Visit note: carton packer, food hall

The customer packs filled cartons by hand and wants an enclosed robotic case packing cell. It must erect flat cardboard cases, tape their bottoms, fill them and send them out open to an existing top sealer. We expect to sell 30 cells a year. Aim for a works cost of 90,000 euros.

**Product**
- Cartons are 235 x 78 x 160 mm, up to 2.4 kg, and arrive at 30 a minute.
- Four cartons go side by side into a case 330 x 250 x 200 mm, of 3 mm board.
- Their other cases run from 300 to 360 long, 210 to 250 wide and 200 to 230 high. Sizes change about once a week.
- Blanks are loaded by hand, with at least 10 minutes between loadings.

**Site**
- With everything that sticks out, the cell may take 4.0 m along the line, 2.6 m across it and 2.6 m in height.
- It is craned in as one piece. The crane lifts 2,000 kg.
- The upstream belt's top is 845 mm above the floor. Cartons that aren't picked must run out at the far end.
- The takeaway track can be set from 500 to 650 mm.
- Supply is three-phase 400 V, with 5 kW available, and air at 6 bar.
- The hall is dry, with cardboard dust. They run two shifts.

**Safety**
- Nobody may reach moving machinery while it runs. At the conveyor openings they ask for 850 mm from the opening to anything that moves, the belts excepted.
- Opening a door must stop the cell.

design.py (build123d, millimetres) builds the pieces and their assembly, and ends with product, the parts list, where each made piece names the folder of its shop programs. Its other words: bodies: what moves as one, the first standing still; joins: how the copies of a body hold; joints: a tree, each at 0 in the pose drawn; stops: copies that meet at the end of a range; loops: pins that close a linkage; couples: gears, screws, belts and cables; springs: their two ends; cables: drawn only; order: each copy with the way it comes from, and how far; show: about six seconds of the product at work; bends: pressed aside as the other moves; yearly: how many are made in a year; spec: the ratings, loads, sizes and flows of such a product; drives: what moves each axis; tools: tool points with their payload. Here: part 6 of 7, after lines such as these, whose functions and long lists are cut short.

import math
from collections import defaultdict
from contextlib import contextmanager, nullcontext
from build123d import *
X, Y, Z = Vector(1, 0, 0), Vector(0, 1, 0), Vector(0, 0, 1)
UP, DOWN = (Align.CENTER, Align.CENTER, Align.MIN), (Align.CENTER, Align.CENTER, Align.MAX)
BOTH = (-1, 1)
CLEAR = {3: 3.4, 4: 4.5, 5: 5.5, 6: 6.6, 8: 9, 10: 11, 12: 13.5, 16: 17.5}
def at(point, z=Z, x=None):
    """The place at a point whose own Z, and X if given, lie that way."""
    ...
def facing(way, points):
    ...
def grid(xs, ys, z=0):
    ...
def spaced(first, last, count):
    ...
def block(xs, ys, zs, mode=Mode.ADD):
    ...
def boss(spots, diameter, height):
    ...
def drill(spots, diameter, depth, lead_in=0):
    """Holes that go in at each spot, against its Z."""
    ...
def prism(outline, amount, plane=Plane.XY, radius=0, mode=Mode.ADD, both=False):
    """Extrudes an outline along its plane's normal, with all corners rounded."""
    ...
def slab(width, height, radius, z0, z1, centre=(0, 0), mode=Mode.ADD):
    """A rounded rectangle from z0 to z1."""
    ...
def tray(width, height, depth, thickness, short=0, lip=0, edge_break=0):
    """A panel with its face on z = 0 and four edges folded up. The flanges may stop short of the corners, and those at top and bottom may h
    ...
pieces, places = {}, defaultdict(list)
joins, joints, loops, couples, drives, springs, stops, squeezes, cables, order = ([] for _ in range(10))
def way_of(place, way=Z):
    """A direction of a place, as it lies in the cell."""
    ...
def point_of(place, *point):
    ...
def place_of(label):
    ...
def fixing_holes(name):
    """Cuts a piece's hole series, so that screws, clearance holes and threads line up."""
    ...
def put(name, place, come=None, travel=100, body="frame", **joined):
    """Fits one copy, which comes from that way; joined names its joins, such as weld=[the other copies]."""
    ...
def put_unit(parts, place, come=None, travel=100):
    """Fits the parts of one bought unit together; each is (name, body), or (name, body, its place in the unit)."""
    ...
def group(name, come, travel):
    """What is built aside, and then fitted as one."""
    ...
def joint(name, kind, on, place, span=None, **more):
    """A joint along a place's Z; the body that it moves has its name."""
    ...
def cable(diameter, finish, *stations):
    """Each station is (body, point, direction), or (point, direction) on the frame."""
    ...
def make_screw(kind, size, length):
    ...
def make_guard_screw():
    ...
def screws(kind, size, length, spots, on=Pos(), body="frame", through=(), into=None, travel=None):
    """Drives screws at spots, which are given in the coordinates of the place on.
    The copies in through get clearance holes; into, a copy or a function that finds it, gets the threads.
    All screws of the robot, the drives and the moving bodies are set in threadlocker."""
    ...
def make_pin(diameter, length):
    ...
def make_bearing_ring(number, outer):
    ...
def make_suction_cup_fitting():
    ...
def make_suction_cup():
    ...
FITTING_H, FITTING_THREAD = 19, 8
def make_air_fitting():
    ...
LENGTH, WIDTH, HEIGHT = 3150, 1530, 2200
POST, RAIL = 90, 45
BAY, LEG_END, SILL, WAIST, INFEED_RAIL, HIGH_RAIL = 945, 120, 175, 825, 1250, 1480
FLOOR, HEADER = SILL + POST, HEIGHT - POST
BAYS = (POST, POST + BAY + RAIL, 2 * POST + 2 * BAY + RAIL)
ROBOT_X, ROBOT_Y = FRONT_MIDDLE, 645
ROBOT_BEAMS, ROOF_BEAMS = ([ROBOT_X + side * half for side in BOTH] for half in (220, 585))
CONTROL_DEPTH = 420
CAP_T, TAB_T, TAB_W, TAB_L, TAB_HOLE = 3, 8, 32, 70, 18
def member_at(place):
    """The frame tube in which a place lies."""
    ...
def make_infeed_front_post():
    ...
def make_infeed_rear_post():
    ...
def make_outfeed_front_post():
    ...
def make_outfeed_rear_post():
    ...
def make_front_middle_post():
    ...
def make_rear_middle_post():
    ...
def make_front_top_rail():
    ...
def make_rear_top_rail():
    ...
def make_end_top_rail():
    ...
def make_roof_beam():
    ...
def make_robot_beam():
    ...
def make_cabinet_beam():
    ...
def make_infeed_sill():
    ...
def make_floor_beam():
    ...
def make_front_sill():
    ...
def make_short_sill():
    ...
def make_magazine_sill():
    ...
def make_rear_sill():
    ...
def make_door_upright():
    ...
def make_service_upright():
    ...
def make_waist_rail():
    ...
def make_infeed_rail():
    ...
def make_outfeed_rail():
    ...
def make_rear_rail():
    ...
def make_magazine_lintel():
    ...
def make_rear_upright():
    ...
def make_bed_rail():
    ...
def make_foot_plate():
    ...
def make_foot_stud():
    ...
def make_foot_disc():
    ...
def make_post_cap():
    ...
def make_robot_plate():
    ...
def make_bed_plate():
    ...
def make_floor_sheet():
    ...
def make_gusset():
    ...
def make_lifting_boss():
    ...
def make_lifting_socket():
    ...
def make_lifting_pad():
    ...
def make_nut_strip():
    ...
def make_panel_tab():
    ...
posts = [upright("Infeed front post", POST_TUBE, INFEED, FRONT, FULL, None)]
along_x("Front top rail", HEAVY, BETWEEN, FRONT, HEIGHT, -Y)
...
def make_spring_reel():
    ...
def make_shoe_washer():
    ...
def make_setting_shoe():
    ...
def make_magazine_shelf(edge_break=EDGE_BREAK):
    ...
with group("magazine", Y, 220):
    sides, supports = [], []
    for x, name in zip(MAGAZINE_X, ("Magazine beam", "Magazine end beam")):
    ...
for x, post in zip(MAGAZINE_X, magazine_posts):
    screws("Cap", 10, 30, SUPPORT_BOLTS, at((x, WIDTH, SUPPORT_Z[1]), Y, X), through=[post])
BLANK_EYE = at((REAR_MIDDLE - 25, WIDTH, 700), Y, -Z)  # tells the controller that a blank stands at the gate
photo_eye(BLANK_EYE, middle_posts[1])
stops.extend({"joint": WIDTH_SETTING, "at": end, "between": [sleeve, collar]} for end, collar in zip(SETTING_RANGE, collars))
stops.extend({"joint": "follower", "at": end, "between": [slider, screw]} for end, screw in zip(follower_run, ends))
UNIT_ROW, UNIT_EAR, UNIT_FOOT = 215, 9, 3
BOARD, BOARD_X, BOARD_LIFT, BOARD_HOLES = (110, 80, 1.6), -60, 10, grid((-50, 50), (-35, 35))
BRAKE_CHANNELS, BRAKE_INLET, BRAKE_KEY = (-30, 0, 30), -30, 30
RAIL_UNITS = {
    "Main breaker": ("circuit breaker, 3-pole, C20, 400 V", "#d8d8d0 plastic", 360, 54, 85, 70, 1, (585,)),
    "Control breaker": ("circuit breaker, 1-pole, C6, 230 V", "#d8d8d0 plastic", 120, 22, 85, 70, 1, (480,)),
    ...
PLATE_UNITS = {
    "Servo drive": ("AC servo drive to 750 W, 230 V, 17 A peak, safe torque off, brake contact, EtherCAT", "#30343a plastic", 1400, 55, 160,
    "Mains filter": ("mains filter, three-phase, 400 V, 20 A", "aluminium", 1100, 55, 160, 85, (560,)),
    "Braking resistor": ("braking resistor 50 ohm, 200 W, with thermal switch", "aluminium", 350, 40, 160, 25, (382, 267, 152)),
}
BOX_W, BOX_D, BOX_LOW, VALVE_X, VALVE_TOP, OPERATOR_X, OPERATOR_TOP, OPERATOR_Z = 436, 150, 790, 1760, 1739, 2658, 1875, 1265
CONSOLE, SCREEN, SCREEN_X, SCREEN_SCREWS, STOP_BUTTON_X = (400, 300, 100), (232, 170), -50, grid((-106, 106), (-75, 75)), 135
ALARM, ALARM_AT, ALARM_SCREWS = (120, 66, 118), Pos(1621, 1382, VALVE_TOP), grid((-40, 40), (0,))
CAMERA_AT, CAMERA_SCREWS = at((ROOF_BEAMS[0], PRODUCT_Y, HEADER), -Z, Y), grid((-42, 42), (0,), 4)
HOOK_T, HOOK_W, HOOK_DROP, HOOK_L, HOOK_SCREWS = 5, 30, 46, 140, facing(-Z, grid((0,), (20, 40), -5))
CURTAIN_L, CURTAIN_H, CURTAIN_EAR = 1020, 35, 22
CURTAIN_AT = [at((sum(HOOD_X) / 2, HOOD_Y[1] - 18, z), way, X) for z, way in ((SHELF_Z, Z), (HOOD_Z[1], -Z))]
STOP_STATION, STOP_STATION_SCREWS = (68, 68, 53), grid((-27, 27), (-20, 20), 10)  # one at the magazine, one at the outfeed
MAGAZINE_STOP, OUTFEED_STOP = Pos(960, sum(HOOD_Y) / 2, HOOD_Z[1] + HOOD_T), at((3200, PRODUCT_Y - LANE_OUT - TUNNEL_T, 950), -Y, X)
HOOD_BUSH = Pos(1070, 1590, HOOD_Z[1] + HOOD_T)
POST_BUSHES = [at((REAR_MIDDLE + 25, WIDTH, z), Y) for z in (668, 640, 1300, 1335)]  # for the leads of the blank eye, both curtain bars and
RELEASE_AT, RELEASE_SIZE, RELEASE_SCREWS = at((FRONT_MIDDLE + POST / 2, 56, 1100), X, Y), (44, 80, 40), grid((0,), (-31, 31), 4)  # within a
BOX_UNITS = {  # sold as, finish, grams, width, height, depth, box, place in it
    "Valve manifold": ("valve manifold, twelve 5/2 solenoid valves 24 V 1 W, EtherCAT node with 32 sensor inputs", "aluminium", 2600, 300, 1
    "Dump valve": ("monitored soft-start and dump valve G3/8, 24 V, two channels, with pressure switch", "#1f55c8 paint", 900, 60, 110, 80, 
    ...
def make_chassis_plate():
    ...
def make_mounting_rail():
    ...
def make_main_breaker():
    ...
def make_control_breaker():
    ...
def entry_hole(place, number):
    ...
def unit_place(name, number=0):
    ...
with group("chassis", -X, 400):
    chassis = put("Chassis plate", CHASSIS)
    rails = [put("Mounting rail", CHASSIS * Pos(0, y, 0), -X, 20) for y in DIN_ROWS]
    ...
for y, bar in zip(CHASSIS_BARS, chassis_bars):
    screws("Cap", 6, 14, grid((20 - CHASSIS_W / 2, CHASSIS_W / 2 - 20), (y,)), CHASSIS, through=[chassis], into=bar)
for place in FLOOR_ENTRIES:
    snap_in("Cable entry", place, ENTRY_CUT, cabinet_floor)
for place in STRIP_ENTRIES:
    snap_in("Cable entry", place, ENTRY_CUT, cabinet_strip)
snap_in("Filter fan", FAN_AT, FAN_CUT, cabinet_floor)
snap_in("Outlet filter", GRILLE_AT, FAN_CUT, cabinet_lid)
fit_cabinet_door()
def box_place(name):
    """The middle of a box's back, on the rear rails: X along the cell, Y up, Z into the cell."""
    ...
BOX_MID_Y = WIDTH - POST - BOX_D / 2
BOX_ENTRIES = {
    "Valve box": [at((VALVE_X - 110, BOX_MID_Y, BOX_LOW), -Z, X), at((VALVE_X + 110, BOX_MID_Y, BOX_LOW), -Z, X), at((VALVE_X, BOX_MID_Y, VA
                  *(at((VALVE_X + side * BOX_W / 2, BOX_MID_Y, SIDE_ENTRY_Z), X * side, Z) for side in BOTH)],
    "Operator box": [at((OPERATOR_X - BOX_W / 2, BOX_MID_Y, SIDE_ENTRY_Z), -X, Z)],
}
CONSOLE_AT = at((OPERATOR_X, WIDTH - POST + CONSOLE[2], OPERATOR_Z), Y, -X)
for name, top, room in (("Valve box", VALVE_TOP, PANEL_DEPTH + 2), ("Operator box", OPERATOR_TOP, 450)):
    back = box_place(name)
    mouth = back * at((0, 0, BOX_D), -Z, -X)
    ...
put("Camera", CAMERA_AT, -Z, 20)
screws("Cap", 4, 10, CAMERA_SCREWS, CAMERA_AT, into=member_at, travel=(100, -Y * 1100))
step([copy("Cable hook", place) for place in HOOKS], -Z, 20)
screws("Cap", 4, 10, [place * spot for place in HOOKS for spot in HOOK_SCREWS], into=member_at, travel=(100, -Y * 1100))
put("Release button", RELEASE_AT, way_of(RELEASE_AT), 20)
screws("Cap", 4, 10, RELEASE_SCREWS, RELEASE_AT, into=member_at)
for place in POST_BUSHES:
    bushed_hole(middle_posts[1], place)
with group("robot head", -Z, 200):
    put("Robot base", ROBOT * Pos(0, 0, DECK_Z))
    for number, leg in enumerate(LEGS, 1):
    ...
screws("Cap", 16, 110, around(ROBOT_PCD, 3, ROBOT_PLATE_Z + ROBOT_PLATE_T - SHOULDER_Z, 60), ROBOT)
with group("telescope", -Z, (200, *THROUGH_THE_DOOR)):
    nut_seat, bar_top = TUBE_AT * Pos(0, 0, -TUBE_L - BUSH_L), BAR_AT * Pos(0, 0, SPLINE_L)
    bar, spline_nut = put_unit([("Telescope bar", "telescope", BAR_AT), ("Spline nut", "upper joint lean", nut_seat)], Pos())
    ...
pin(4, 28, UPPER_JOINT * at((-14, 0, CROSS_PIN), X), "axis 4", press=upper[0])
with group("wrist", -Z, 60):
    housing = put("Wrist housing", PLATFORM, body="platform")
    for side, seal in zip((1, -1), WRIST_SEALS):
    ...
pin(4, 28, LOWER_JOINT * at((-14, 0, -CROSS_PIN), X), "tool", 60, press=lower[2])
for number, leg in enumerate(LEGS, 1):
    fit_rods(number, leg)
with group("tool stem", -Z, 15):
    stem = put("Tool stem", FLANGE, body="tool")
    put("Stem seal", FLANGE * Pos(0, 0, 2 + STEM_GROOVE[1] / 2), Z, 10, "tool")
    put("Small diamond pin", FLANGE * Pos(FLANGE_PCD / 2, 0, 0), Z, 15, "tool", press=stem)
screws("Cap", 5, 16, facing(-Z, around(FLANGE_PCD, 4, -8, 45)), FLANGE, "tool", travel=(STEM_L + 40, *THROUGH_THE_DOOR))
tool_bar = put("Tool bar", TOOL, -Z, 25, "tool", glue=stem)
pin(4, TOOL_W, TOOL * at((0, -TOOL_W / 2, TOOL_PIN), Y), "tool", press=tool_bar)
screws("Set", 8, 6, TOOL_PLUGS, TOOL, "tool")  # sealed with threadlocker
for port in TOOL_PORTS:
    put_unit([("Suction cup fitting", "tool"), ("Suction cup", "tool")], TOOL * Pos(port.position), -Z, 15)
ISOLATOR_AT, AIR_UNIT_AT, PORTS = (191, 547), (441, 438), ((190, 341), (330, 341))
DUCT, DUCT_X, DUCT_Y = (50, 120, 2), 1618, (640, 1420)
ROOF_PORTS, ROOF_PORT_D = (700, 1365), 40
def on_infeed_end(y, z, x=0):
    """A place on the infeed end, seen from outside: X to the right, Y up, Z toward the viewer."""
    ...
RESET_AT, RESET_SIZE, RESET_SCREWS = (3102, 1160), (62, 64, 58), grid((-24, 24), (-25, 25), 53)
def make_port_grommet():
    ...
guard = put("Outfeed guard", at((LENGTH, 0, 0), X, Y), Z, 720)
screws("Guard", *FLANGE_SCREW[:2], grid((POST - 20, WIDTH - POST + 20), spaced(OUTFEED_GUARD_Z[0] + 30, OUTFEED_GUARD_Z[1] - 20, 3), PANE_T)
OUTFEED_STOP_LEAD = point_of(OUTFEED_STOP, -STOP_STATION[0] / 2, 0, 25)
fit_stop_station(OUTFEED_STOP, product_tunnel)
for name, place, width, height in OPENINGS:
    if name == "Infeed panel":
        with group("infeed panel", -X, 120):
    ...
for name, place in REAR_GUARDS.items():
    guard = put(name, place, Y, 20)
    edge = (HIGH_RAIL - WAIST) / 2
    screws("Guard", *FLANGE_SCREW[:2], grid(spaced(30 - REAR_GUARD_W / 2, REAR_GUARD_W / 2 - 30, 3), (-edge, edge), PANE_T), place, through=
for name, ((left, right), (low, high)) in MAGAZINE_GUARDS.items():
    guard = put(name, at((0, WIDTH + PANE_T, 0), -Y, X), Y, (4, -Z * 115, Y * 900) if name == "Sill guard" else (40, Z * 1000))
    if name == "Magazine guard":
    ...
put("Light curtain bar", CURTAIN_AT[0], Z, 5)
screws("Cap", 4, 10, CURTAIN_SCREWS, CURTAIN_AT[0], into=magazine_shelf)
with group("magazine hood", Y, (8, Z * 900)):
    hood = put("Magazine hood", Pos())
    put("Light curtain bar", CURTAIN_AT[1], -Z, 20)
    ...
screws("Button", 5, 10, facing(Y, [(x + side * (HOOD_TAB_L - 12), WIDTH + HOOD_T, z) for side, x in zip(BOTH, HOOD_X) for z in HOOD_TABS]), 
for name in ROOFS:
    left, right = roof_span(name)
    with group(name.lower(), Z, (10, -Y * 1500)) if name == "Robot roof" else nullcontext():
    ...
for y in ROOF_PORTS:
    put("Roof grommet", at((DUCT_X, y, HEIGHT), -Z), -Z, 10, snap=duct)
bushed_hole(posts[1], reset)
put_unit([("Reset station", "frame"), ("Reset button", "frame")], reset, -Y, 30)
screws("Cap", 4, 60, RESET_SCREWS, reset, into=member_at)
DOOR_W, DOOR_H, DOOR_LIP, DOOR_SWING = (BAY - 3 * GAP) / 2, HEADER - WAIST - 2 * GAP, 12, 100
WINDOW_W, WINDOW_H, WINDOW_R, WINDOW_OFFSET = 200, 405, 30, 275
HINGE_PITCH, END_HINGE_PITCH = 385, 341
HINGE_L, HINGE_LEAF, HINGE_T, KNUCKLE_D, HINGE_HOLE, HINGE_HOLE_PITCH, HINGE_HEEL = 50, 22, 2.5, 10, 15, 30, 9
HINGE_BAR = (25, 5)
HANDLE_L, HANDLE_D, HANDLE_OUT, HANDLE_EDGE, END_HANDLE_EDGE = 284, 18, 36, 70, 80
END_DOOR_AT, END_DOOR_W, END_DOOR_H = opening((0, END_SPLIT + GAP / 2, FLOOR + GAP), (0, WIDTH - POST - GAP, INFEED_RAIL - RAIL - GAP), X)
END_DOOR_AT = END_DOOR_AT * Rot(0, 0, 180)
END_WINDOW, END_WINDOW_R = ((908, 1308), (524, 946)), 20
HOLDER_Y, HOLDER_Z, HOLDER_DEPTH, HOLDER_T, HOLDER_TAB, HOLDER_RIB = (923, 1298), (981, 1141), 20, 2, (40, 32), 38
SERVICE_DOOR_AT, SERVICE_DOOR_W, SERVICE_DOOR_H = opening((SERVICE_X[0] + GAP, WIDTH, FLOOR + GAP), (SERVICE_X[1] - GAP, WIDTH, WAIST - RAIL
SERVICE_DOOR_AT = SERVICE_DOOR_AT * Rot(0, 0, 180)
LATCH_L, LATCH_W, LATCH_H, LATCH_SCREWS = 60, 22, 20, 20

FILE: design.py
def hinge_holes(side):
    return grid((side * HINGE_HOLE,), (-HINGE_HOLE_PITCH / 2, HINGE_HOLE_PITCH / 2), HINGE_T)


def hinge_leaf(side, root, knuckles):
    r = KNUCKLE_D / 2
    slab(HINGE_LEAF - root, HINGE_L, 2, 0, HINGE_T, (side * (HINGE_LEAF + root) / 2, 0))
    for start, end in knuckles:
        boss([at((0, start, r), Y)], KNUCKLE_D, end - start)
        block((0, side * (root + 2)), (start, end), (0, HINGE_T))
    drill(hinge_holes(side), CLEAR[5], HINGE_T)


def make_hinge_frame_leaf():
    r, turn = KNUCKLE_D / 2, math.radians(DOOR_SWING)
    heel = [(s * math.cos(turn) + r * math.sin(turn), r + s * math.sin(turn) - r * math.cos(turn)) for s in (2, HINGE_HEEL)]
    with BuildPart() as leaf:
        hinge_leaf(-1, r + 0.3, [(-HINGE_L / 2, -10), (10, HINGE_L / 2)])
        boss([at((0, -HINGE_L / 2, r), Y)], 5, HINGE_L)
        for y in (-10, HINGE_L / 2):
            prism([(0, r), *heel, (0, heel[1][1]), (-4.5, r)], HINGE_L / 2 - 10, Plane.XZ.offset(-y))
    return leaf.part


def make_hinge_door_leaf():
    with BuildPart() as leaf:
        hinge_leaf(1, HINGE_HEEL + 0.5, [(-9.9, 9.9)])
        drill([at((0, HINGE_L / 2, KNUCKLE_D / 2), Y)], 5.06, HINGE_L)
    return leaf.part


def make_door_handle():
    with BuildPart() as handle:
        with BuildLine(Plane.YZ):
            FilletPolyline((-HANDLE_L / 2, 0), (-HANDLE_L / 2, HANDLE_OUT), (HANDLE_L / 2, HANDLE_OUT), (HANDLE_L / 2, 0), radius=12)
        with BuildSketch():
            with Locations((0, -HANDLE_L / 2)):
                Circle(HANDLE_D / 2)
        sweep()
        drill(facing(-Z, grid((0,), (-HANDLE_L / 2, HANDLE_L / 2))), 6, 14)
    return handle.part


def latch_body():
    slab(LATCH_L, LATCH_W, 2, 0, LATCH_H)
    drill(grid((-LATCH_SCREWS, LATCH_SCREWS), (0,), LATCH_H), CLEAR[4], LATCH_H)


def make_door_catch():
    with BuildPart() as catch:
        latch_body()
    return catch.part


def make_door_switch():
    with BuildPart() as switch:
        latch_body()
        for side in BOTH:
            boss([at((side * LATCH_L / 2, 0, LATCH_H / 2), X * side)], 10, 8)
    return switch.part


def make_document_holder():
    with BuildPart() as holder:
        tray(HOLDER_Y[1] - HOLDER_Y[0], HOLDER_Z[1] - HOLDER_Z[0], HOLDER_DEPTH, HOLDER_T)
    return holder.part


def make_holder_tab():
    with BuildPart() as tab:
        slab(*HOLDER_TAB, 5, 0, HOLDER_T)
        drill([(-HOLDER_TAB[0] / 2 + 10, 0, HOLDER_T)], 7, HOLDER_T)
    return tab.part


def make_holder_rib():
    height = HOLDER_Z[1] - HOLDER_Z[0] - 14
    with BuildPart() as rib:
        prism([(0, 0), (HOLDER_RIB, 0), (8, 90), (8, height), (0, height)], HOLDER_T)
    return rib.part


def make_holder_nut_plate():
    with BuildPart() as plate:
        Box(30, HOLDER_Z[1] - HOLDER_Z[0] - 2 * HOLDER_T, TAB_T, align=UP)
        fixing_holes("Holder nut plate")
    return plate.part


def fit_holder(body, door):
    middle = (sum(HOLDER_Y) / 2, sum(HOLDER_Z) / 2)
    with group("document holder", -X, 30):
        holder = put("Document holder", at((-HOLDER_DEPTH, *middle), X, Y), body=body)
        plates = [put("Holder nut plate", on_infeed_end(middle[0] + side * 140, middle[1]), X, 30, body, weld=holder) for side in BOTH]
        for y in (HOLDER_Y[0], HOLDER_Y[1] + HOLDER_T):
            put("Holder tab", at((-HOLDER_TAB[0] / 2, y, HOLDER_Z[0] + 36), -Y, X), -X, 50, body, weld=holder)
        put("Holder rib", at((-HOLDER_DEPTH, middle[0] - HOLDER_T / 2, HOLDER_Z[0] + 8), Y, -X), -X, 20, body, weld=holder)
    for plate in plates:
        screws("Button", 5, 10, facing(-Z, grid((0,), (-50, 50), -SKIN)), place_of(plate), body, through=[door], into=plate)


def fit_door(body, name, place, width, height, bar_name, hinge_ys, handle_edge, panes):
    """The door's place has Z inward and its hinges at -X."""
    outward = -way_of(place)
    for kind, top in (("Door catch", -1), ("Door switch", 1)):
        up = Y * round(way_of(place, Y).Z) * top
        seat = place * at(Vector(width / 2 - 90, 0, PANEL_DEPTH + LATCH_W / 2 + (top > 0)) + up * (height / 2 + GAP), -up, X)
        put(kind, seat, outward, 60)
        screws("Cap", 4, 25, grid((-LATCH_SCREWS, LATCH_SCREWS), (0,), LATCH_H), seat, into=member_at)
    with group(body, outward, 80):
        door = put(name, place, body=body)
        bar = put(bar_name, place * Pos(-width / 2 + 3.5 + HINGE_BAR[0] / 2, 0, SKIN), -outward, 30, body, weld=door)
        for glazing, spot in panes:
            put(glazing, spot, -outward, 30, body, glue=door)  # bedded in polyurethane
        grip = place * at((width / 2 - handle_edge, 0, 0), -Z, X)
        put("Door handle", grip, outward, 20, body)
        screws("Cap", 6, 12, facing(-Z, grid((0,), (-HANDLE_L / 2, HANDLE_L / 2), -SKIN)), grip, body, through=[door])
        if name == "End door":
            fit_holder(body, door)
    hinges = [place * at((-(width + GAP) / 2, y, 0), -Z, X) for y in hinge_ys]
    leaves = [put_unit([("Hinge frame leaf", "frame"), ("Hinge door leaf", body)], hinge, outward, 20) for hinge in hinges]
    screws("Button", 5, 10, [hinge * Pos(spot) for hinge in hinges for spot in hinge_holes(-1)], into=member_at)
    screws("Button", 5, 10, [hinge * Pos(spot) for hinge in hinges for spot in hinge_holes(1)], body=body, through=[door], into=bar)
    joint(body, "hinge", "frame", place * at((-(width + GAP) / 2, 0, -KNUCKLE_D / 2), Y), [0, DOOR_SWING])
    stops.append({"joint": body, "at": DOOR_SWING, "between": [door, leaves[0][0]]})


for number, (left, side) in enumerate(((left, side) for left in BAYS for side in BOTH), 1):
    place = at((left + BAY / 2 + side * (DOOR_W + GAP) / 2, 0, (WAIST + HEADER) / 2), Y, X * -side)
    fit_door(f"door {number}", "Front door", place, DOOR_W, DOOR_H, "Hinge bar", spaced(-1.5 * HINGE_PITCH, 1.5 * HINGE_PITCH, 4), HANDLE_EDGE,
             [("Door window", place * Pos(0, s * WINDOW_OFFSET, SKIN)) for s in BOTH])
fit_door("end door", "End door", END_DOOR_AT, END_DOOR_W, END_DOOR_H, "End hinge bar", (-END_HINGE_PITCH, 0, END_HINGE_PITCH), END_HANDLE_EDGE,
         [("End window", at((SKIN, sum(END_WINDOW[0]) / 2, sum(END_WINDOW[1]) / 2), X))])
fit_door("service door", "Service door", SERVICE_DOOR_AT, SERVICE_DOOR_W, SERVICE_DOOR_H, "Service hinge bar", (-END_HINGE_PITCH / 2, END_HINGE_PITCH / 2), 2 * END_HANDLE_EDGE, [])


# ---------------------------------------------------------------- cables and hoses

POWER, MOTOR, SIGNAL, SAFETY, AIR, EARTH = "black rubber", "#e07820 plastic", "#3a8a48 plastic", "#e8c818 plastic", "#2868c8 plastic", "#98c020 plastic"
ROOF_RUN, BED_RUN = HEADER - STRIP_H / 2, FLOOR + 25


def bends(diameter, points):
    """Stations along straight runs, whose corners are rounded to three and a half diameters."""
    points = [Vector(*p) for p in points]
    ways = [(b - a).normalized() for a, b in zip(points, points[1:])]
    stations = [(points[0], ways[0])]
    for corner, before, after in zip(points[1:], ways, ways[1:]):
        reach = 3.5 * diameter * math.tan(math.radians(before.get_angle(after)) / 2)
        stations += [(corner - before * reach, before), (corner + after * reach, after)][:2 if reach > 1 else 1]
    return stations + [(points[-1], ways[-1])]


def run(diameter, finish, *points):
    cable(diameter, finish, *bends(diameter, points))


def hole_at(entry, number, out=0):
    return point_of(entry_hole(entry, number), 0, 0, out)


def terminal(name, side, number=0, along=0, depth=30):
    """Where a lead enters a unit of the cabinet from above (1) or below (-1)."""
    height = (RAIL_UNITS | PLATE_UNITS)[name][4]
    x, y, _ = (CHASSIS.inverse() * unit_place(name, number)).position
    return x - along, y + side * height / 2, depth


def wire(diameter, finish, start, lane, end):
    """A lead in the cabinet, along the lane at that height."""
    run(diameter, finish, *(point_of(CHASSIS, *p) for p in (start, (start[0], lane, start[2]), (end[0], lane, end[2]), end)))


def leave_by_strip(start, lane, entry, number):
    """From the top of a unit to a hole of the upper entry plates."""
    x, y, z = point_of(CHASSIS, *start)
    hole = hole_at(STRIP_ENTRIES[entry], number)
    return [(x, y, z), (x, y, lane), (CONTROL_DEPTH - 100, hole[1], ROOF_RUN)]


def leave_by_floor(start, lane, entry, number):
    """From the underside of a unit to a hole of the lower entry plates."""
    x, y, z = point_of(CHASSIS, *start)
    hole = hole_at(FLOOR_ENTRIES[entry], number)
    return [(x, y, z), (x, y, z - 45), (lane, y, z - 45), (lane, y, CABINET_Z[0] + 110), (hole[0], hole[1], CABINET_Z[0] + 50)]


def socket(place, x, width, z):
    return point_of(place, x, -width / 2 - 18, z)

# Supply rails
# 400 V, three phases, neutral and earth, 20 A: the site's cable > cord grip > isolator, under its cover > main breaker > mains filter > two contactors in series > branch breakers.
# 230 V, phase to neutral, spread over the phases: branch breakers > terminal row > four servo drives (6 A each, 17 A peak) and four belt drivers (2 A each).
# Each shoulder's drive has a braking resistor of its own; axis 4 returns less than its drive's capacitors take.
# 24 V, 20 A, from the power supply, which the control breaker feeds ahead of the contactors; 10 A are drawn: controller, safety controller, fan, brake board (1.2 A), and by
# a fuse terminal and the trunk cable the box terminals, for the valve box (2 A), the light curtain and the operator box (4 A).
# Earth: isolator > the stud on its panel, and > terminal row > chassis, and a stud each on the frame and the cabinet's door. Each motor cable has an earth core.
# Shoulder and axis 4 motors: servo drives 1 to 4, by an orange power cable and a green encoder cable each. The shoulders' brake cores lie in the power cables;
# the drives' brake contacts feed them through the brake board, which also frees them while the release button is held.
# Product belt, case belt and both side belts: belt drivers 1 to 4, by one cable each with motor and encoder cores.
# Safety controller, a pair of inputs each: the chain of six front door switches, the end door's switch, the outfeed stop, and through the trunk cable the console's stop,
# the magazine's stop, the service door's switch and the light curtain; one input each: the reset button and the contactors' mirror contacts.
# It opens both contactors, takes the drives' torque off, lets the brakes fall in and opens the dump valve.
# Product eye: controller. Case eye, blank eye, cylinder switches, ejectors and alarm: the manifold's node. Camera and touch screen: vision computer.
# Air, 6 bar: air unit > dump valve > manifold > cylinders, and the ejectors > cups. The picker comes toward the stack at 2 bar, with 150 N.
# A cylinder's two tubes and its switches' lead share one sleeve, drawn as one line, and so do the tube and the vacuum switch's lead of the picker's ejector
isolator_in, isolator_out = (point_of(isolator, 0, side * 25, -42) for side in BOTH)
run(12, POWER, (0, *PORTS[0]), (isolator_in[0], *PORTS[0]), (isolator_in[0], PORTS[0][0], isolator_in[2]))
mains, breaker = hole_at(FLOOR_ENTRIES[0], 0), point_of(CHASSIS, *terminal("Main breaker", -1))
run(12, POWER, isolator_out, (*isolator_out[:2], 660), (*mains[:2], 760), (*mains[:2], 1310), (*breaker[:2], 1310), breaker)
filter_in, filter_out = (point_of(CHASSIS, *terminal("Mains filter", -1, along=along, depth=60)) for along in (-14, 14))
for start, end, out in ((point_of(CHASSIS, *terminal("Main breaker", 1)), filter_in, 212), (point_of(CHASSIS, *terminal("Contactor", 1)), filter_out, 187)):
    run(9, POWER, start, (*start[:2], 1530), (out, start[1], 1530), (out, end[1], 1750), (*end[:2], 1750), end)
wire(9, POWER, terminal("Contactor", -1), -310, terminal("Contactor", -1, 1))
wire(9, POWER, terminal("Contactor", 1, 1), -130, terminal("Branch breakers", 1, along=-60))
wire(9, POWER, terminal("Branch breakers", -1), -310, terminal("Terminal row", -1, along=-100))
wire(6, POWER, terminal("Contactor", 1, 0, -14, 16), -140, terminal("Control breaker", 1, depth=16))
wire(6, POWER, terminal("Control breaker", -1, depth=16), -300, terminal("Power supply", -1, along=-20, depth=16))
wire(6, POWER, terminal("Power supply", -1, along=10), -110, terminal("Terminal row", 1, along=-72))
wire(6, SAFETY, terminal("Safety relay", -1, along=-5, depth=20), -100, terminal("Terminal row", 1, along=105, depth=20))
wire(5, SAFETY, terminal("Safety relay", 1, depth=80), 95, terminal("Servo drive", -1, 3, -18, 80))
for number in range(3):
    wire(5, SAFETY, terminal("Servo drive", -1, number + 1, -18, 95), 105, terminal("Servo drive", -1, number, 18, 95))
    wire(5, SIGNAL, terminal("Belt driver", 1, number + 1, -12, 60), 100, terminal("Belt driver", 1, number, 12, 60))
wire(5, SIGNAL, terminal("Servo drive", -1, 0, 18, 70), 104, terminal("Belt driver", 1, 3, 12, 70))
frame_lug, door_lug, isolator_lug = (point_of(place, *EARTH_LUG) for place in EARTH_AT.values())
to_frame, to_door = (point_of(CHASSIS, *terminal("Terminal row", -1, along=along)) for along in (70, -55))
run(5, EARTH, to_frame, (*to_frame[:2], 1330), (frame_lug[0], frame_lug[1] + 60, 1290), (frame_lug[0], frame_lug[1] + 30, frame_lug[2]), frame_lug)
bight, bight_r, bight_z = PIVOT[1] + 100, 25, 1335  # the door's lead turns back beside the hinge, and so has the length for the door's whole swing
cable(5, EARTH, *bends(5, [to_door, (*to_door[:2], bight_z), (70, to_door[1], bight_z), (70, bight, bight_z)]), ((70 - bight_r, bight - bight_r, bight_z), -X),
      ("cabinet door", (70 - 2 * bight_r, bight, bight_z), Y), ("cabinet door", door_lug, Y))
run(5, EARTH, point_of(isolator, 28, -25, -42), point_of(isolator, 28, -50, -42), (*isolator_lug[:2], isolator_lug[2] + 22), isolator_lug)
wire(5, SIGNAL, terminal("Power supply", 1, along=15), 100, terminal("Safety relay", 1, along=-10))
wire(5, SIGNAL, terminal("Safety relay", 1, along=10), 100, terminal("Motion controller", 1, along=-80))
wire(5, SAFETY, terminal("Safety relay", -1, depth=55), -95, terminal("Contactor", 1, 1, 14, 55))
wire(5, SAFETY, terminal("Safety relay", -1, along=14, depth=62), -80, terminal("Contactor", 1, 0, 14, 62))
board_edge = (BOARD_X + BRAKE_INLET, UNIT_ROW - BOARD[1] / 2, BOARD_LIFT + 7)
wire(5, SIGNAL, terminal("Power supply", 1, along=10, depth=17), 130, board_edge)
for number in range(4):
    wire(6, POWER, terminal("Terminal row", 1, along=-60 + 20 * number, depth=14 + 7 * number), -120, terminal("Belt driver", -1, number, 12, 14 + 7 * number))
    drive_in = point_of(CHASSIS, *terminal("Servo drive", -1, number, depth=150))
    feed = point_of(CHASSIS, *terminal("Terminal row", 1, along=30 + 20 * number))
    run(6, POWER, feed, (*feed[:2], 1505 + 8 * number), (drive_in[0], feed[1], 1505 + 8 * number), (*drive_in[:2], 1505 + 8 * number), drive_in)
    wire(5, SIGNAL, terminal("Motion controller", 1, along=20 * number, depth=36 + 6 * number), 110, terminal("Servo drive", -1, number, 16, 36 + 6 * number))
for number, x in enumerate(BRAKE_CHANNELS):
    wire(4, POWER, terminal("Servo drive", 1, number, 18, 17), 335 + 6 * number, (BOARD_X + x, UNIT_ROW + BOARD[1] / 2, 17))
    wire(5, POWER, terminal("Servo drive", -1, number, -16, 14), 100, terminal("Braking resistor", -1, number, 14, 14))
key, release, lane = point_of(CHASSIS, BOARD_X + BRAKE_KEY, *board_edge[1:]), point_of(RELEASE_AT, 0, RELEASE_SIZE[0] / 2, 20), hole_at(STRIP_ENTRIES[0], 1)[1]
run(4, POWER, key, (*key[:2], 1785), (130, key[1], 1785), (130, lane, ROOF_RUN), (release[0], lane, ROOF_RUN), (*release[:2], ROOF_RUN), release)
fan_lead, fan_feed = point_of(FAN_AT, 0, 0, -60), point_of(CHASSIS, *terminal("Terminal row", -1, along=100))
run(4, POWER, fan_feed, (*fan_feed[:2], 1360), (*fan_lead[:2], 1360), fan_lead)

for number, (leg, entry, holes) in enumerate(zip(LEGS, (2, 0, 2), ((0, 1), (4, 5), (4, 5)))):
    seat = ROBOT * shoulder_place(leg) * Pos(0, 0, RED_SEAT)
    stator = RED_L - RED_SEAT + SERVO_L
    for (x, z), hole, diameter, finish, depth, plug in zip(POD_LEADS, holes, (8, 6), (MOTOR, SIGNAL), (70, 110), (stator - 4, stator + BRAKE_L + 20)):
        port, lane = point_of(seat, x, -BRACKET_DROP, z), hole_at(STRIP_ENTRIES[entry], hole)[1]
        run(diameter, finish, *leave_by_strip(terminal("Servo drive", 1, number, -12, depth), ROOF_RUN - 45, entry, hole), (port[0] - 130, lane, ROOF_RUN), (*port[:2], ROOF_RUN),
            point_of(seat, x, -SERVO_W / 2 - 9, z), point_of(seat, x, -SERVO_W / 2 - 9, plug))
for x, z, hole, diameter, finish, depth in ((-10, TURN_MOTOR_L - 19, 2, 8, MOTOR, 70), (10, TURN_MOTOR_L + 10, 3, 6, SIGNAL, 110)):
    plug, lane = socket(TURN_MOTOR_AT, x, TURN_W, z), hole_at(STRIP_ENTRIES[2], hole)[1]
    run(diameter, finish, *leave_by_strip(terminal("Servo drive", 1, 3, -12, depth), ROOF_RUN - 45, 2, hole), (plug[0] + 70, lane, ROOF_RUN), (plug[0] + 70, lane, plug[2]), (plug[0] + 70, *plug[1:]), plug)


def down_to_bed(start, lane, number):
    x, y, _ = hole_at(FLOOR_ENTRIES[0], number)
    return [*leave_by_floor(start, lane, 0, number), (x, y, BED_RUN)], y


way, y = down_to_bed(terminal("Belt driver", -1, 0, -12, 70), 172, 1)
run(9, MOTOR, *way, (2980, y, BED_RUN), (2980, y, PRODUCT_PLUG[2]), (2980, *PRODUCT_PLUG[1:]), PRODUCT_PLUG)
way, y = down_to_bed(terminal("Belt driver", -1, 1, -12, 70), 157, 2)
run(9, MOTOR, *way, (2940, y, BED_RUN), (2940, 783, BED_RUN), (2940, 783, 500), (3250, 783, 500), (3250, 783, CASE_PLUG[2]), (3250, *CASE_PLUG[1:]), CASE_PLUG)
for number, (motor, x) in enumerate(zip(SIDE_MOTORS, (1590, 1290)), 2):
    way, y = down_to_bed(terminal("Belt driver", -1, number, -12, 70), 172 - 15 * number, number + 1)
    lead = point_of(motor, 0, 0, -STAND_T - 135)
    run(7, MOTOR, *way, (x, y, BED_RUN), (x, lead[1], BED_RUN), (*lead[:2], BED_RUN), lead)
way, y = down_to_bed(terminal("Motion controller", -1, along=-60), 112, 5)
eye = point_of(PRODUCT_EYE, 0, -16, 13)
run(4, POWER, *way, (eye[0], y, BED_RUN), (eye[0], y, eye[2]), eye)

VALVE_BOX = box_place("Valve box")
_, _, VALVE_ROOF, VALVE_LEFT, VALVE_RIGHT = BOX_ENTRIES["Valve box"]


def box_terminal(name, side, along=0, depth=25):
    """Where a lead enters a unit of a wall box from above (1) or below (-1)."""
    *_, height, _, box, (x, y) = BOX_UNITS[name]
    return point_of(box_place(box), x + along, y + side * height / 2, depth)


def through_duct(start, across, up, number):
    """From under the roof, through the duct, and down into the valve box."""
    x, near, far, top = DUCT_X + across, ROOF_PORTS[0] - up, ROOF_PORTS[1] + up, hole_at(VALVE_ROOF, number)
    return [*start, (x, near, start[-1][2]), (x, near, HEIGHT + 60 + up), (x, far, HEIGHT + 60 + up), (x, far, 1990), (*top[:2], 1900)], top


def into_operator_box(number, end):
    """From the valve box's side to the top of a unit of the operator box."""
    _, y, z = hole_at(VALVE_RIGHT, number)
    return [(end[0], y, z), (end[0], y, end[2] + 120), (*end[:2], end[2] + 50), end], z


manifold_low, manifold_high = (box_terminal("Valve manifold", side, 40, 30) for side in BOTH)
trunk, end = point_of(CHASSIS, *terminal("Terminal row", 1, along=122)), box_terminal("Box terminals", 1, 40)
lane = hole_at(STRIP_ENTRIES[1], 1)[1]
way, top = through_duct([trunk, (*trunk[:2], 1540), (112, trunk[1], 1540), (112, lane, ROOF_RUN), (DUCT_X - 100, lane, ROOF_RUN)], -7, 7, 0)
run(11, POWER, *way, (*top[:2], end[2] + 140), (*end[:2], end[2] + 50), end)
way, top = through_duct(leave_by_strip(terminal("Motion controller", 1, along=-50), ROOF_RUN - 45, 1, 2) + [(DUCT_X - 100, hole_at(STRIP_ENTRIES[1], 2)[1], ROOF_RUN)], 7, 7, 1)
run(7, SIGNAL, *way, (*top[:2], manifold_high[2] + 120), (top[0], manifold_high[1], manifold_high[2] + 50), (top[0], *manifold_high[1:]))
camera = point_of(CAMERA_AT, 0, 22, 22)
network = leave_by_strip(terminal("Motion controller", 1, along=-30), ROOF_RUN - 45, 1, 3) + [(DUCT_X - 100, hole_at(STRIP_ENTRIES[1], 3)[1], ROOF_RUN)]
for start, across, number in (([camera, (camera[0] + 60, *camera[1:])], 7, 4), (network, -7, 5)):
    way, top = through_duct(start, across, -7, number)
    onward, z = into_operator_box(number, box_terminal("Vision computer", 1, 20 * number - 170))
    run(7, SIGNAL, *way, (*top[:2], z), *onward)
stop = point_of(CONSOLE_AT, STOP_BUTTON_X, 0, -48)
for number, finish in enumerate((SAFETY, POWER)):
    start = box_terminal("Box terminals", 1, 20 - 16 * number)
    onward, z = into_operator_box(number, box_terminal("Vision computer", 1, -110)) if number else ([(stop[0], BOX_MID_Y, hole_at(VALVE_RIGHT, 0)[2]), (stop[0], BOX_MID_Y, stop[2]), stop], hole_at(VALVE_RIGHT, 0)[2])
    run(6, finish, start, (*start[:2], z), (start[0] + 30, BOX_MID_Y + 22, z), (VALVE_X + 100, BOX_MID_Y + 22, z), (VALVE_X + 160, BOX_MID_Y, z), *onward)
screen, start = point_of(CONSOLE_AT, SCREEN_X, 0, -32), box_terminal("Vision computer", 1, -SCREEN_X, 60)
run(6, SIGNAL, start, (*start[:2], screen[2]), screen)
for finish, along, end in ((POWER, -30, box_terminal("Valve manifold", 1, -115)), (SAFETY, 30, box_terminal("Dump valve", 1))):
    start = box_terminal("Box terminals", -1, along)
    run(5, finish, start, *[(*start[:2], end[2] + 110), (start[0] + 30, start[1] - 70, end[2] + 110), (end[0] - 30, end[1] - 70, end[2] + 110), (*end[:2], end[2] + 110)][:4 * (finish == SAFETY)], end)
start, end = box_terminal("Tool ejectors", -1, 22), box_terminal("Valve manifold", 1, 62)
run(5, POWER, start, end)
eye = point_of(BLANK_EYE, 0, -16, 13)
lower, upper = (point_of(place * Pos(CURTAIN_L / 2 - CURTAIN_EAR - 23, 0, 18), 0, -15 * way_of(place).Z, 0) for place in CURTAIN_AT)
station = point_of(MAGAZINE_STOP, STOP_STATION[0] / 2, 0, 25)
bushes, off_post, riser = [place.position for place in POST_BUSHES], WIDTH + 18, HOOD_X[1] - 13
leads = [[eye, (bushes[0].X, off_post, eye[2])],
         [lower, (lower[0], HOOD_BUSH.position.Y, lower[2]), (riser, off_post + 18, 500), (riser, off_post, 580), (riser, off_post, bushes[1].Z)],
         [upper, (*tuple(HOOD_BUSH.position)[:2], upper[2]), (*tuple(HOOD_BUSH.position)[:2], bushes[2].Z)],
         [station, (station[0] + 40, *station[1:]), (station[0] + 40, station[1], bushes[3].Z)]]
leads = [[*way, (bush.X, off_post, bush.Z), (bush.X, WIDTH - POST - 20 - 7 * number, bush.Z)] for number, (way, bush) in enumerate(zip(leads, bushes))]
switches = [[point_of(place, side * (LATCH_L / 2 + 8), 0, LATCH_H / 2) for side in BOTH] for place in places["Door switch"]]
start = max(switches[7])
leads.append([start, (start[0] + 40, *start[1:]), (start[0] + 40, WIDTH - POST - 48, start[2])])
for number, way in enumerate(leads):
    (x, lane, low), (_, y, z) = way[-1], hole_at(VALVE_LEFT, number)
    end = box_terminal("Box terminals", 1, -5 - 11 * number) if number else box_terminal("Valve manifold", 1, -145)
    run(5 if number else 4, SAFETY if number else POWER, *way, (x + 60, lane, low), (x + 60, lane, z), (VALVE_X - BOX_W / 2 - 120, lane, z), (VALVE_X - BOX_W / 2 - 40, y, z), (end[0], y, z), (*end[:2], z - 45), end)
lane, drop = hole_at(STRIP_ENTRIES[0], 2)[1], RESET_AT[0] - 8
run(5, SAFETY, *leave_by_strip(terminal("Safety relay", 1, along=14, depth=50), ROOF_RUN - 35, 0, 2), (drop, lane, ROOF_RUN), (drop, POST + 14, ROOF_RUN),
    (drop, POST + 14, OUTFEED_STOP_LEAD[2]), (drop, *OUTFEED_STOP_LEAD[1:]), OUTFEED_STOP_LEAD)
alarm = point_of(ALARM_AT, 0, 0, 8)
run(4, POWER, alarm, (*alarm[:2], manifold_high[2] + 150), (alarm[0], manifold_high[1], manifold_high[2] + 60), (alarm[0], *manifold_high[1:]))


def from_manifold(entry, number):
    x, y, z = hole_at(BOX_ENTRIES["Valve box"][entry], number)
    port = (x - 45 * entry, manifold_low[1])
    return [(*port, manifold_low[2]), (*port, z + 125), (x, y, z + 40)], x


def along_bed(number, lane):
    way, x = from_manifold(0, number)
    return [*way, (x, BOX_MID_Y, 520), (x, lane, 400), (x, lane, BED_RUN)]


ports = [point_of(place, 0, -100, -28) for place in FOLDERS]
for number, (port, lane, turn) in enumerate(zip(ports, (1345, 1285, 1325, 1305), (1110, None, 380, None))):
    way = [(turn, lane, BED_RUN), (turn, port[1], BED_RUN)] if turn else [(port[0], lane, BED_RUN)]
    run(10, AIR, *along_bed(number, lane), *way, (*port[:2], BED_RUN), port)
port = point_of(PUSHER, STROKE + SLIDE_HALF + SLIDE_END, 0, BED_RUN - FLOOR)
run(12, AIR, *along_bed(4, 1365), (port[0] + 60, 1365, BED_RUN), (port[0] + 60, *port[1:]), port)
port = point_of(PICKER, STROKE + SLIDE_HALF + SLIDE_END / 2, -27, BED_RUN - FLOOR)
run(12, AIR, *along_bed(5, port[1]), port)

way, x = from_manifold(1, 0)
supply, loop = point_of(PICK_EJECTOR, 0, -26, 10), PICKER.position.X - 47
loop_end = supply[1] + 80  # the loop rolls half the picker's stroke, and stays short of the sill guard
cable(12, AIR, *bends(12, [*way, (x, BOX_MID_Y, BED_RUN + 30), (x, 520, BED_RUN + 30), (loop, 520, BED_RUN), (loop, loop_end + STROKE / 2 + 10, BED_RUN)]),
      ("picker", (loop, loop_end, supply[2] - 50), -Y), ("picker", (supply[0] - 25, supply[1], supply[2] - 45), X + Z), ("picker", supply, Z))
for side, port in zip(BOTH, PICK_PORTS):
    start, end = point_of(PICK_EJECTOR, side * 14, 26, 10), point_of(port, 0, 0, BOOM[0] + FITTING_H)
    lane = end[1] - 45 - 12 * side
    cable(8, AIR, *(("picker", *station) for station in bends(8, [start, (*start[:2], end[2] - 90), (start[0], lane, end[2]), (end[0], lane, end[2]), end])))
for number, x in enumerate((ROBOT_X, GATE_X), 1):
    way, down = from_manifold(1, number)
    level = CASE_TOP + SHELF_UP + STOPPER_H / 2
    run(10, AIR, *way, (down, BOX_MID_Y, level + 30 - 15 * number), (x, BOX_MID_Y, level), (x, STOPPER_Y + STOPPER_L, level))
way, down = from_manifold(1, 3)
eye = point_of(CASE_EYE, 0, -16, 13)
run(4, POWER, *way, (down, BOX_MID_Y, 690), (eye[0], BOX_MID_Y, 690), (eye[0], eye[1] + 40, eye[2]), eye)
way, down = from_manifold(1, 4)
for side, place in zip(BOTH, SPREADERS):
    port, beside = point_of(place, 0, -100, -28), CASE_Y - LANE_OUT - 12
    under = [(down, BOX_MID_Y, 440), (down, beside, 440), (port[0], beside, 620), (port[0], beside, port[2] - 110)] if side < 0 else [(down, BOX_MID_Y, 720), (port[0], port[1] + 60, 720)]
    run(8, AIR, *way, *under, (*port[:2], port[2] - 50), port)
air_in, dump = hole_at(BOX_ENTRIES["Valve box"][1], 5), point_of(VALVE_BOX, *BOX_UNITS["Dump valve"][-1], 30)
outlet = point_of(air_unit, 0, -5, 10)
run(10, AIR, outlet, (60, *outlet[1:]), (60, outlet[1], BED_RUN + 10), (air_in[0], outlet[1], BED_RUN + 10), (*air_in[:2], BED_RUN + 10), (*air_in[:2], BOX_LOW + 40), (*dump[:2], BOX_LOW + 115), (*dump[:2], dump[2] - 55))
run(8, AIR, (dump[0] - 30, *dump[1:]), (dump[0] - 50, *dump[1:]))

ends = [sorted(pair) for pair in switches[:6]]
first = hole_at(STRIP_ENTRIES[0], 0)
run(5, SAFETY, *leave_by_strip(terminal("Safety relay", 1, depth=70), ROOF_RUN - 30, 0, 0), (CONTROL_DEPTH + 30, first[1], ROOF_RUN),
    (CONTROL_DEPTH + 30, 65, ROOF_RUN), (ends[0][0][0] - 50, 65, ROOF_RUN), (ends[0][0][0] - 50, *ends[0][0][1:]), ends[0][0])
for (_, start), (end, _) in zip(ends, ends[1:]):
    detour = [(start[0] + 40, *start[1:]), (start[0] + 120, POST + 20, start[2]), (end[0] - 120, POST + 20, end[2]), (end[0] - 40, *end[1:])]
    run(5, SAFETY, start, *detour[:4 * (end[0] - start[0] > 300)], end)
last = ends[-1][1]
run(5, SAFETY, last, (last[0] + 40, *last[1:]), (last[0] + 120, POST + 25, last[2] - 15), (RESET_AT[0], POST + 25, last[2] - 15), (RESET_AT[0], POST + 25, RESET_AT[1]), (RESET_AT[0], -8, RESET_AT[1]))
end_switch = min(switches[6], key=lambda point: point[1])
hole = hole_at(FLOOR_ENTRIES[1], 2)
run(5, SAFETY, *leave_by_floor(terminal("Safety relay", -1, along=-14, depth=70), 222, 1, 2), (*hole[:2], end_switch[2]), (end_switch[0], hole[1], end_switch[2]), end_switch)

REAR_LEG = ROBOT * LEGS[0]
UPPER_LINK = REAR_LEG * Pos(SHOULDER_R, 0, 0) * Rot(0, DROOP, 0)
ejectors = point_of(VALVE_BOX, *BOX_UNITS["Tool ejectors"][-1], 30)

run(8, AIR, (ejectors[0], *manifold_high[1:]), (*ejectors[:2], ejectors[2] - 55))
top, level, lane = hole_at(VALVE_ROOF, 2), HEADER - HOOK_DROP - HOOK_T - 5, 900
rod = Vector(WRIST_R - ELBOW_R, 0, WRIST_Z - ELBOW_Z).normalized()
in_clips = [("rod 1a", point_of(REAR_LEG, Vector(ELBOW_R, -HOSE_OUT, ELBOW_Z) + rod * z), way_of(REAR_LEG, rod)) for z in HOSE_CLIPS]
in_posts = [("shoulder 1", point_of(UPPER_LINK, x, -HOSE_OUT, 0), way_of(UPPER_LINK, X)) for x in (*HOSE_POSTS, UPPER_ARM - 20)]
past_deck = [point_of(REAR_LEG, DECK_R + 8, -HOSE_OUT, z) for z in (level - SHOULDER_Z, DECK_Z - 25)]
cable(8, POWER, *bends(8, [(top[0], ejectors[1], ejectors[2] + 55), (top[0], ejectors[1], VALVE_TOP - 160), (*top[:2], VALVE_TOP - 50), (*top[:2], level), (top[0], lane, level),
                          (ROBOT_BEAMS[0] + 60, lane, level), *past_deck]),
      *in_posts, *in_clips, ("platform", point_of(PLATFORM, 70, -115, 0), way_of(PLATFORM, (-1, -0.3, -1.5))),
      *(("platform", point_of(PLATFORM * WRIST_PORT, 0, 0, FITTING_H + out), way_of(PLATFORM, Y)) for out in (25, 0)))


def placed(name, piece):
    return [place * piece for place in places[name]]


if __name__ == "__main__":
    assembly = Compound(children=[
        *placed("Infeed front post", make_infeed_front_post()),  # Infeed front post
        *placed("Front top rail", make_front_top_rail()),  # Front top rail
        *placed("Outfeed front post", make_outfeed_front_post()),  # Outfeed front post
        *placed("Front middle post", make_front_middle_post()),  # Front middle post
        *placed("Front sill", make_front_sill()),  # Front sill
        *placed("Short sill", make_short_sill()),  # Short sill
        *placed("Door upright", make_door_upright()),  # Door upright
        *placed("Waist rail", make_waist_rail()),  # Waist rail
        *placed("Infeed sill", make_infeed_sill()),  # Infeed sill
        *placed("Infeed rear post", make_infeed_rear_post()),  # Infeed rear post
        *placed("Rear top rail", make_rear_top_rail()),  # Rear top rail
        *placed("Outfeed rear post", make_outfeed_rear_post()),  # Outfeed rear post
        *placed("Rear middle post", make_rear_middle_post()),  # Rear middle post
        *placed("Magazine sill", make_magazine_sill()),  # Magazine sill
        *placed("Magazine lintel", make_magazine_lintel()),  # Magazine lintel
        *placed("Rear sill", make_rear_sill()),  # Rear sill
        *placed("Rear rail", make_rear_rail()),  # Rear rail
        *placed("Service upright", make_service_upright()),  # Service upright
        *placed("End top rail", make_end_top_rail()),  # End top rail
        *placed("Infeed rail", make_infeed_rail()),  # Infeed rail
        *placed("Outfeed rail", make_outfeed_rail()),  # Outfeed rail
        *placed("Floor beam", make_floor_beam()),  # Floor beam
        *placed("Bed rail", make_bed_rail()),  # Bed rail
        *placed("Bed plate", make_bed_plate()),  # Bed plate
        *placed("Floor sheet", make_floor_sheet()),  # Floor sheet
        *placed("Robot beam", make_robot_beam()),  # Robot beam
        *placed("Robot plate", make_robot_plate()),  # Robot plate
        *placed("Cabinet beam", make_cabinet_beam()),  # Cabinet beam
        *placed("Lifting socket", make_lifting_socket()),  # Lifting socket
        *placed("Roof beam", make_roof_beam()),  # Roof beam
        *placed("Rear upright", make_rear_upright()),  # Rear upright
        *placed("Gusset", make_gusset()),  # Gusset
        *placed("Lifting boss", make_lifting_boss()),  # Lifting boss
        *placed("Lifting pad", make_lifting_pad()),  # Lifting pad
        *placed("Lift bracket", make_lift_bracket()),  # Lift bracket
        *placed("Post cap", make_post_cap()),  # Post cap
        *placed("Nut strip", make_nut_strip()),  # Nut strip
        *placed("Foot plate", make_foot_plate()),  # Foot plate
        *placed("Panel tab", make_panel_tab()),  # Panel tab
        *placed("Cabinet side", make_cabinet_side()),  # Cabinet side
        *placed("Cabinet floor", make_cabinet_floor()),  # Cabinet floor
        *placed("Cabinet strip", make_cabinet_strip()),  # Cabinet strip
        *placed("Chassis bar", make_chassis_bar()),  # Chassis bar
        *placed("Cabinet lid", make_cabinet_lid()),  # Cabinet lid
        *placed("Cabinet rim", make_cabinet_rim()),  # Cabinet rim
        *placed("Earth stud", make_earth_stud()),  # Earth stud
        *placed("Foot stud", make_foot_stud()),  # Foot stud
        *placed("Foot disc", make_foot_disc()),  # Foot disc
        *placed("Set screw M8x30", make_screw("Set", 8, 30)),  # Set screw M8x30
        *placed("Product beam", make_product_beam()),  # Product beam
        *placed("Slider bed", make_slider_bed()),  # Slider bed
        *placed("Take up housing", make_take_up_housing()),  # Take up housing
        *placed("Product leg", make_product_leg()),  # Product leg
        *placed("Leg tie", make_leg_tie()),  # Leg tie
        *placed("Foot bar", make_foot_bar()),  # Foot bar
        *placed("Outfeed apron", make_outfeed_apron()),  # Outfeed apron
        *placed("Port grommet", make_port_grommet()),  # Port grommet
        *placed("Beam cap", make_beam_cap()),  # Beam cap
        *placed("Motor plate", make_motor_plate()),  # Motor plate
        *placed("Bearing plate", make_bearing_plate()),  # Bearing plate
        *placed("Roller tube", make_roller_tube()),  # Roller tube
        *placed("Tail hub", make_tail_hub()),  # Tail hub
        *placed("Bearing 6004 inner ring", make_bearing_ring("6004", outer=False)),  # Bearing 6004 inner ring
        *placed("Bearing 6004 outer ring", make_bearing_ring("6004", outer=True)),  # Bearing 6004 outer ring
        *placed("Roller spacer", make_roller_spacer()),  # Roller spacer
        *placed("Tail axle", make_tail_axle()),  # Tail axle
        *placed("Take up screw", make_take_up_screw()),  # Take up screw
        *placed("Drive shaft", make_drive_shaft()),  # Drive shaft
        *placed("Drive hub", make_drive_hub()),  # Drive hub
        *placed("Drive key", make_drive_key()),  # Drive key
        *placed("Flange bearing housing", make_flange_bearing_housing()),  # Flange bearing housing
        *placed("Flange bearing insert", make_flange_bearing_insert()),  # Flange bearing insert
        *placed("Cap screw M10x25", make_screw("Cap", 10, 25)),  # Cap screw M10x25
        *placed("Set screw M6x6", make_screw("Set", 6, 6)),  # Set screw M6x6
        *placed("Conveyor gearmotor", make_conveyor_gearmotor()),  # Conveyor gearmotor
        *placed("Conveyor hollow shaft", make_conveyor_hollow_shaft()),  # Conveyor hollow shaft
        *placed("Cap screw M8x70", make_screw("Cap", 8, 70)),  # Cap screw M8x70
        *placed("Product belt", make_product_belt()),  # Product belt
        *placed("Nip guard", make_nip_guard()),  # Nip guard
        *placed("Button screw M5x8", make_screw("Button", 5, 8)),  # Button screw M5x8
        *placed("Dead plate", make_dead_plate()),  # Dead plate
        *placed("Photo eye", make_photo_eye()),  # Photo eye
        *placed("Cap screw M4x10", make_screw("Cap", 4, 10)),  # Cap screw M4x10
        *placed("Guide bracket", make_guide_bracket()),  # Guide bracket
        *placed("Button screw M5x10", make_screw("Button", 5, 10)),  # Button screw M5x10
        *placed("Guide rail", make_guide_rail()),  # Guide rail
        *placed("Wing screw", make_wing_screw()),  # Wing screw
        *placed("Lane guard", make_lane_guard()),  # Lane guard
        *placed("Guard screw", make_guard_screw()),  # Guard screw
        *placed("Bracket cover", make_bracket_cover()),  # Bracket cover
        *placed("Product tunnel", make_product_tunnel()),  # Product tunnel
        *placed("Cap screw M6x16", make_screw("Cap", 6, 16)),  # Cap screw M6x16
        *placed("Tape head frame", make_tape_head_frame()),  # Tape head frame
        *placed("Tape head front arm", make_tape_head_front_arm()),  # Tape head front arm
        *placed("Tape head rear arm", make_tape_head_rear_arm()),  # Tape head rear arm
        *placed("Tape head link", make_tape_head_link()),  # Tape head link
        *placed("Tape head knife", make_tape_head_knife()),  # Tape head knife
        *placed("Tape head arm spring", make_tape_head_arm_spring()),  # Tape head arm spring
        *placed("Tape head knife spring", make_tape_head_knife_spring()),  # Tape head knife spring
        *placed("Tape roll", make_tape_roll()),  # Tape roll
        *placed("Tape head roller", make_tape_head_roller()),  # Tape head roller
        *placed("Cap screw M6x12", make_screw("Cap", 6, 12)),  # Cap screw M6x12
        *placed("Tongue foot", make_tongue_foot()),  # Tongue foot
        *placed("Tongue post", make_tongue_post()),  # Tongue post
        *placed("Flap tongue", make_flap_tongue()),  # Flap tongue
        *placed("Folder stand", make_folder_stand()),  # Folder stand
        *placed("Swivel body", make_swivel_body()),  # Swivel body
        *placed("Swivel table", make_swivel_table()),  # Swivel table
        *placed("Cap screw M8x16", make_screw("Cap", 8, 16)),  # Cap screw M8x16
        *placed("Front flap plate", make_front_flap_plate()),  # Front flap plate
        *placed("Cap screw M6x10", make_screw("Cap", 6, 10)),  # Cap screw M6x10
        *placed("Rear flap plate", make_rear_flap_plate()),  # Rear flap plate
        *placed("Short flap plate", make_short_flap_plate()),  # Short flap plate
        *placed("Leading flap plate", make_leading_flap_plate()),  # Leading flap plate
        *placed("Front belt stand", make_front_belt_stand()),  # Front belt stand
        *placed("Belt backer", make_belt_backer()),  # Belt backer
        *placed("Side bar riser", make_side_bar_riser()),  # Side bar riser
        *placed("Side bar", make_side_bar()),  # Side bar
        *placed("Side belt motor", make_side_belt_motor()),  # Side belt motor
        *placed("Side belt motor shaft", make_side_belt_motor_shaft()),  # Side belt motor shaft
        *placed("Button screw M6x16", make_screw("Button", 6, 16)),  # Button screw M6x16
        *placed("Drive pulley", make_drive_pulley()),  # Drive pulley
        *placed("Set screw M6x16", make_screw("Set", 6, 16)),  # Set screw M6x16
        *placed("Idler pulley", make_idler_pulley()),  # Idler pulley
        *placed("Bearing 6001 inner ring", make_bearing_ring("6001", outer=False)),  # Bearing 6001 inner ring
        *placed("Bearing 6001 outer ring", make_bearing_ring("6001", outer=True)),  # Bearing 6001 outer ring
        *placed("Idler sleeve", make_idler_sleeve()),  # Idler sleeve
        *placed("Idler stud", make_idler_stud()),  # Idler stud
        *placed("Idler spacer", make_idler_spacer()),  # Idler spacer
        *placed("Idler washer", make_idler_washer()),  # Idler washer
        *placed("Cap screw M8x25", make_screw("Cap", 8, 25)),  # Cap screw M8x25
        *placed("Side belt", make_side_belt()),  # Side belt
        *placed("Belt cover", make_belt_cover()),  # Belt cover
        *placed("Rear belt stand", make_rear_belt_stand()),  # Rear belt stand
        *placed("Slide cylinder", make_slide_cylinder()),  # Slide cylinder
        *placed("Slide carriage", make_slide_carriage()),  # Slide carriage
        *placed("Cap screw M6x30", make_screw("Cap", 6, 30)),  # Cap screw M6x30
        *placed("Pusher post", make_pusher_post()),  # Pusher post
        *placed("Pusher boom", make_pusher_boom()),  # Pusher boom
        *placed("Cap screw M6x20", make_screw("Cap", 6, 20)),  # Cap screw M6x20
        *placed("Picker post", make_picker_post()),  # Picker post
        *placed("Picker boom", make_picker_boom()),  # Picker boom
        *placed("Suction cup fitting", make_suction_cup_fitting()),  # Suction cup fitting
        *placed("Suction cup", make_suction_cup()),  # Suction cup
        *placed("Air fitting", make_air_fitting()),  # Air fitting
        *placed("Vacuum ejector", make_vacuum_ejector()),  # Vacuum ejector
        *placed("Cap screw M4x30", make_screw("Cap", 4, 30)),  # Cap screw M4x30
        *placed("Side plate", make_side_plate()),  # Side plate
        *placed("Opening rail", make_opening_rail()),  # Opening rail
        *placed("Stiffener", make_stiffener()),  # Stiffener
        *placed("Button screw M6x20", make_screw("Button", 6, 20)),  # Button screw M6x20
        *placed("Cap screw M5x14", make_screw("Cap", 5, 14)),  # Cap screw M5x14
        *placed("Lift track", make_lift_track()),  # Lift track
        *placed("Lift carriage", make_lift_carriage()),  # Lift carriage
        *placed("Cap screw M5x16", make_screw("Cap", 5, 16)),  # Cap screw M5x16
        *placed("Cap screw M5x25", make_screw("Cap", 5, 25)),  # Cap screw M5x25
        *placed("Top plate", make_top_plate()),  # Top plate
        *placed("Top spine", make_top_spine()),  # Top spine
        *placed("Top arm", make_top_arm()),  # Top arm
        *placed("Top carrier", make_top_carrier()),  # Top carrier
        *placed("Lift nut", make_lift_nut()),  # Lift nut
        *placed("Cap screw M5x12", make_screw("Cap", 5, 12)),  # Cap screw M5x12
        *placed("Journal bush", make_journal_bush()),  # Journal bush
        *placed("Lift screw", make_lift_screw()),  # Lift screw
        *placed("Handwheel", make_handwheel()),  # Handwheel
        *placed("Dowel 4x28", make_pin(4, 28)),  # Dowel 4x28
        *placed("Case beam", make_case_beam()),  # Case beam
        *placed("Case leg", make_case_leg()),  # Case leg
        *placed("Spreader post", make_spreader_post()),  # Spreader post
        *placed("Spreader plate", make_spreader_plate()),  # Spreader plate
        *placed("Cylinder shelf", make_cylinder_shelf()),  # Cylinder shelf
        *placed("Case belt", make_case_belt()),  # Case belt
        *placed("Front spreader", make_front_spreader()),  # Front spreader
        *placed("Rear spreader", make_rear_spreader()),  # Rear spreader
        *placed("Case guide", make_case_guide()),  # Case guide
        *placed("Stopper cylinder", make_stopper_cylinder()),  # Stopper cylinder
        *placed("Stopper rods", make_stopper_rods()),  # Stopper rods
        *placed("Cap screw M5x45", make_screw("Cap", 5, 45)),  # Cap screw M5x45
        *placed("Clamp pad", make_clamp_pad()),  # Clamp pad
        *placed("Gate finger", make_gate_finger()),  # Gate finger
        *placed("Case tunnel", make_case_tunnel()),  # Case tunnel
        *placed("Tunnel fin", make_tunnel_fin()),  # Tunnel fin
        *placed("Magazine beam", make_magazine_beam()),  # Magazine beam
        *placed("Magazine support", make_magazine_support()),  # Magazine support
        *placed("Support cap", make_support_cap()),  # Support cap
        *placed("Support flange", make_support_flange()),  # Support flange
        *placed("Magazine tie", make_magazine_tie()),  # Magazine tie
        *placed("Magazine end beam", make_magazine_end_beam()),  # Magazine end beam
        *placed("Magazine shelf", make_magazine_shelf()),  # Magazine shelf
        *placed("Setting beam", make_setting_beam()),  # Setting beam
        *placed("Guide sleeve", make_guide_sleeve()),  # Guide sleeve
        *placed("Sleeve bush", make_sleeve_bush()),  # Sleeve bush
        *placed("Lead nut", make_lead_nut()),  # Lead nut
        *placed("Setting shoe", make_setting_shoe()),  # Setting shoe
        *placed("Shoe washer", make_shoe_washer()),  # Shoe washer
        *placed("Cap screw M6x25", make_screw("Cap", 6, 25)),  # Cap screw M6x25
        *placed("Spring reel", make_spring_reel()),  # Spring reel
        *placed("Cap screw M5x30", make_screw("Cap", 5, 30)),  # Cap screw M5x30
        *placed("Stop collar", make_stop_collar()),  # Stop collar
        *placed("Guide rod", make_guide_rod()),  # Guide rod
        *placed("Lead screw", make_lead_screw()),  # Lead screw
        *placed("Fixed blank rail", make_fixed_blank_rail()),  # Fixed blank rail
        *placed("Blank ledge", make_blank_ledge()),  # Blank ledge
        *placed("Blank finger", make_blank_finger()),  # Blank finger
        *placed("Setting blank rail", make_setting_blank_rail()),  # Setting blank rail
        *placed("Follower track", make_follower_track()),  # Follower track
        *placed("Follower slider", make_follower_slider()),  # Follower slider
        *placed("Cap screw M3x16", make_screw("Cap", 3, 16)),  # Cap screw M3x16
        *placed("Cap screw M3x20", make_screw("Cap", 3, 20)),  # Cap screw M3x20
        *placed("Follower", make_follower()),  # Follower
        *placed("Cap screw M3x10", make_screw("Cap", 3, 10)),  # Cap screw M3x10
        *placed("Spring anchor", make_spring_anchor()),  # Spring anchor
        *placed("Cap screw M10x30", make_screw("Cap", 10, 30)),  # Cap screw M10x30
        *placed("Chassis plate", make_chassis_plate()),  # Chassis plate
        *placed("Mounting rail", make_mounting_rail()),  # Mounting rail
        *placed("Button screw M5x6", make_screw("Button", 5, 6)),  # Button screw M5x6
        *placed("Main breaker", make_main_breaker()),  # Main breaker
        *placed("Control breaker", make_control_breaker()),  # Control breaker
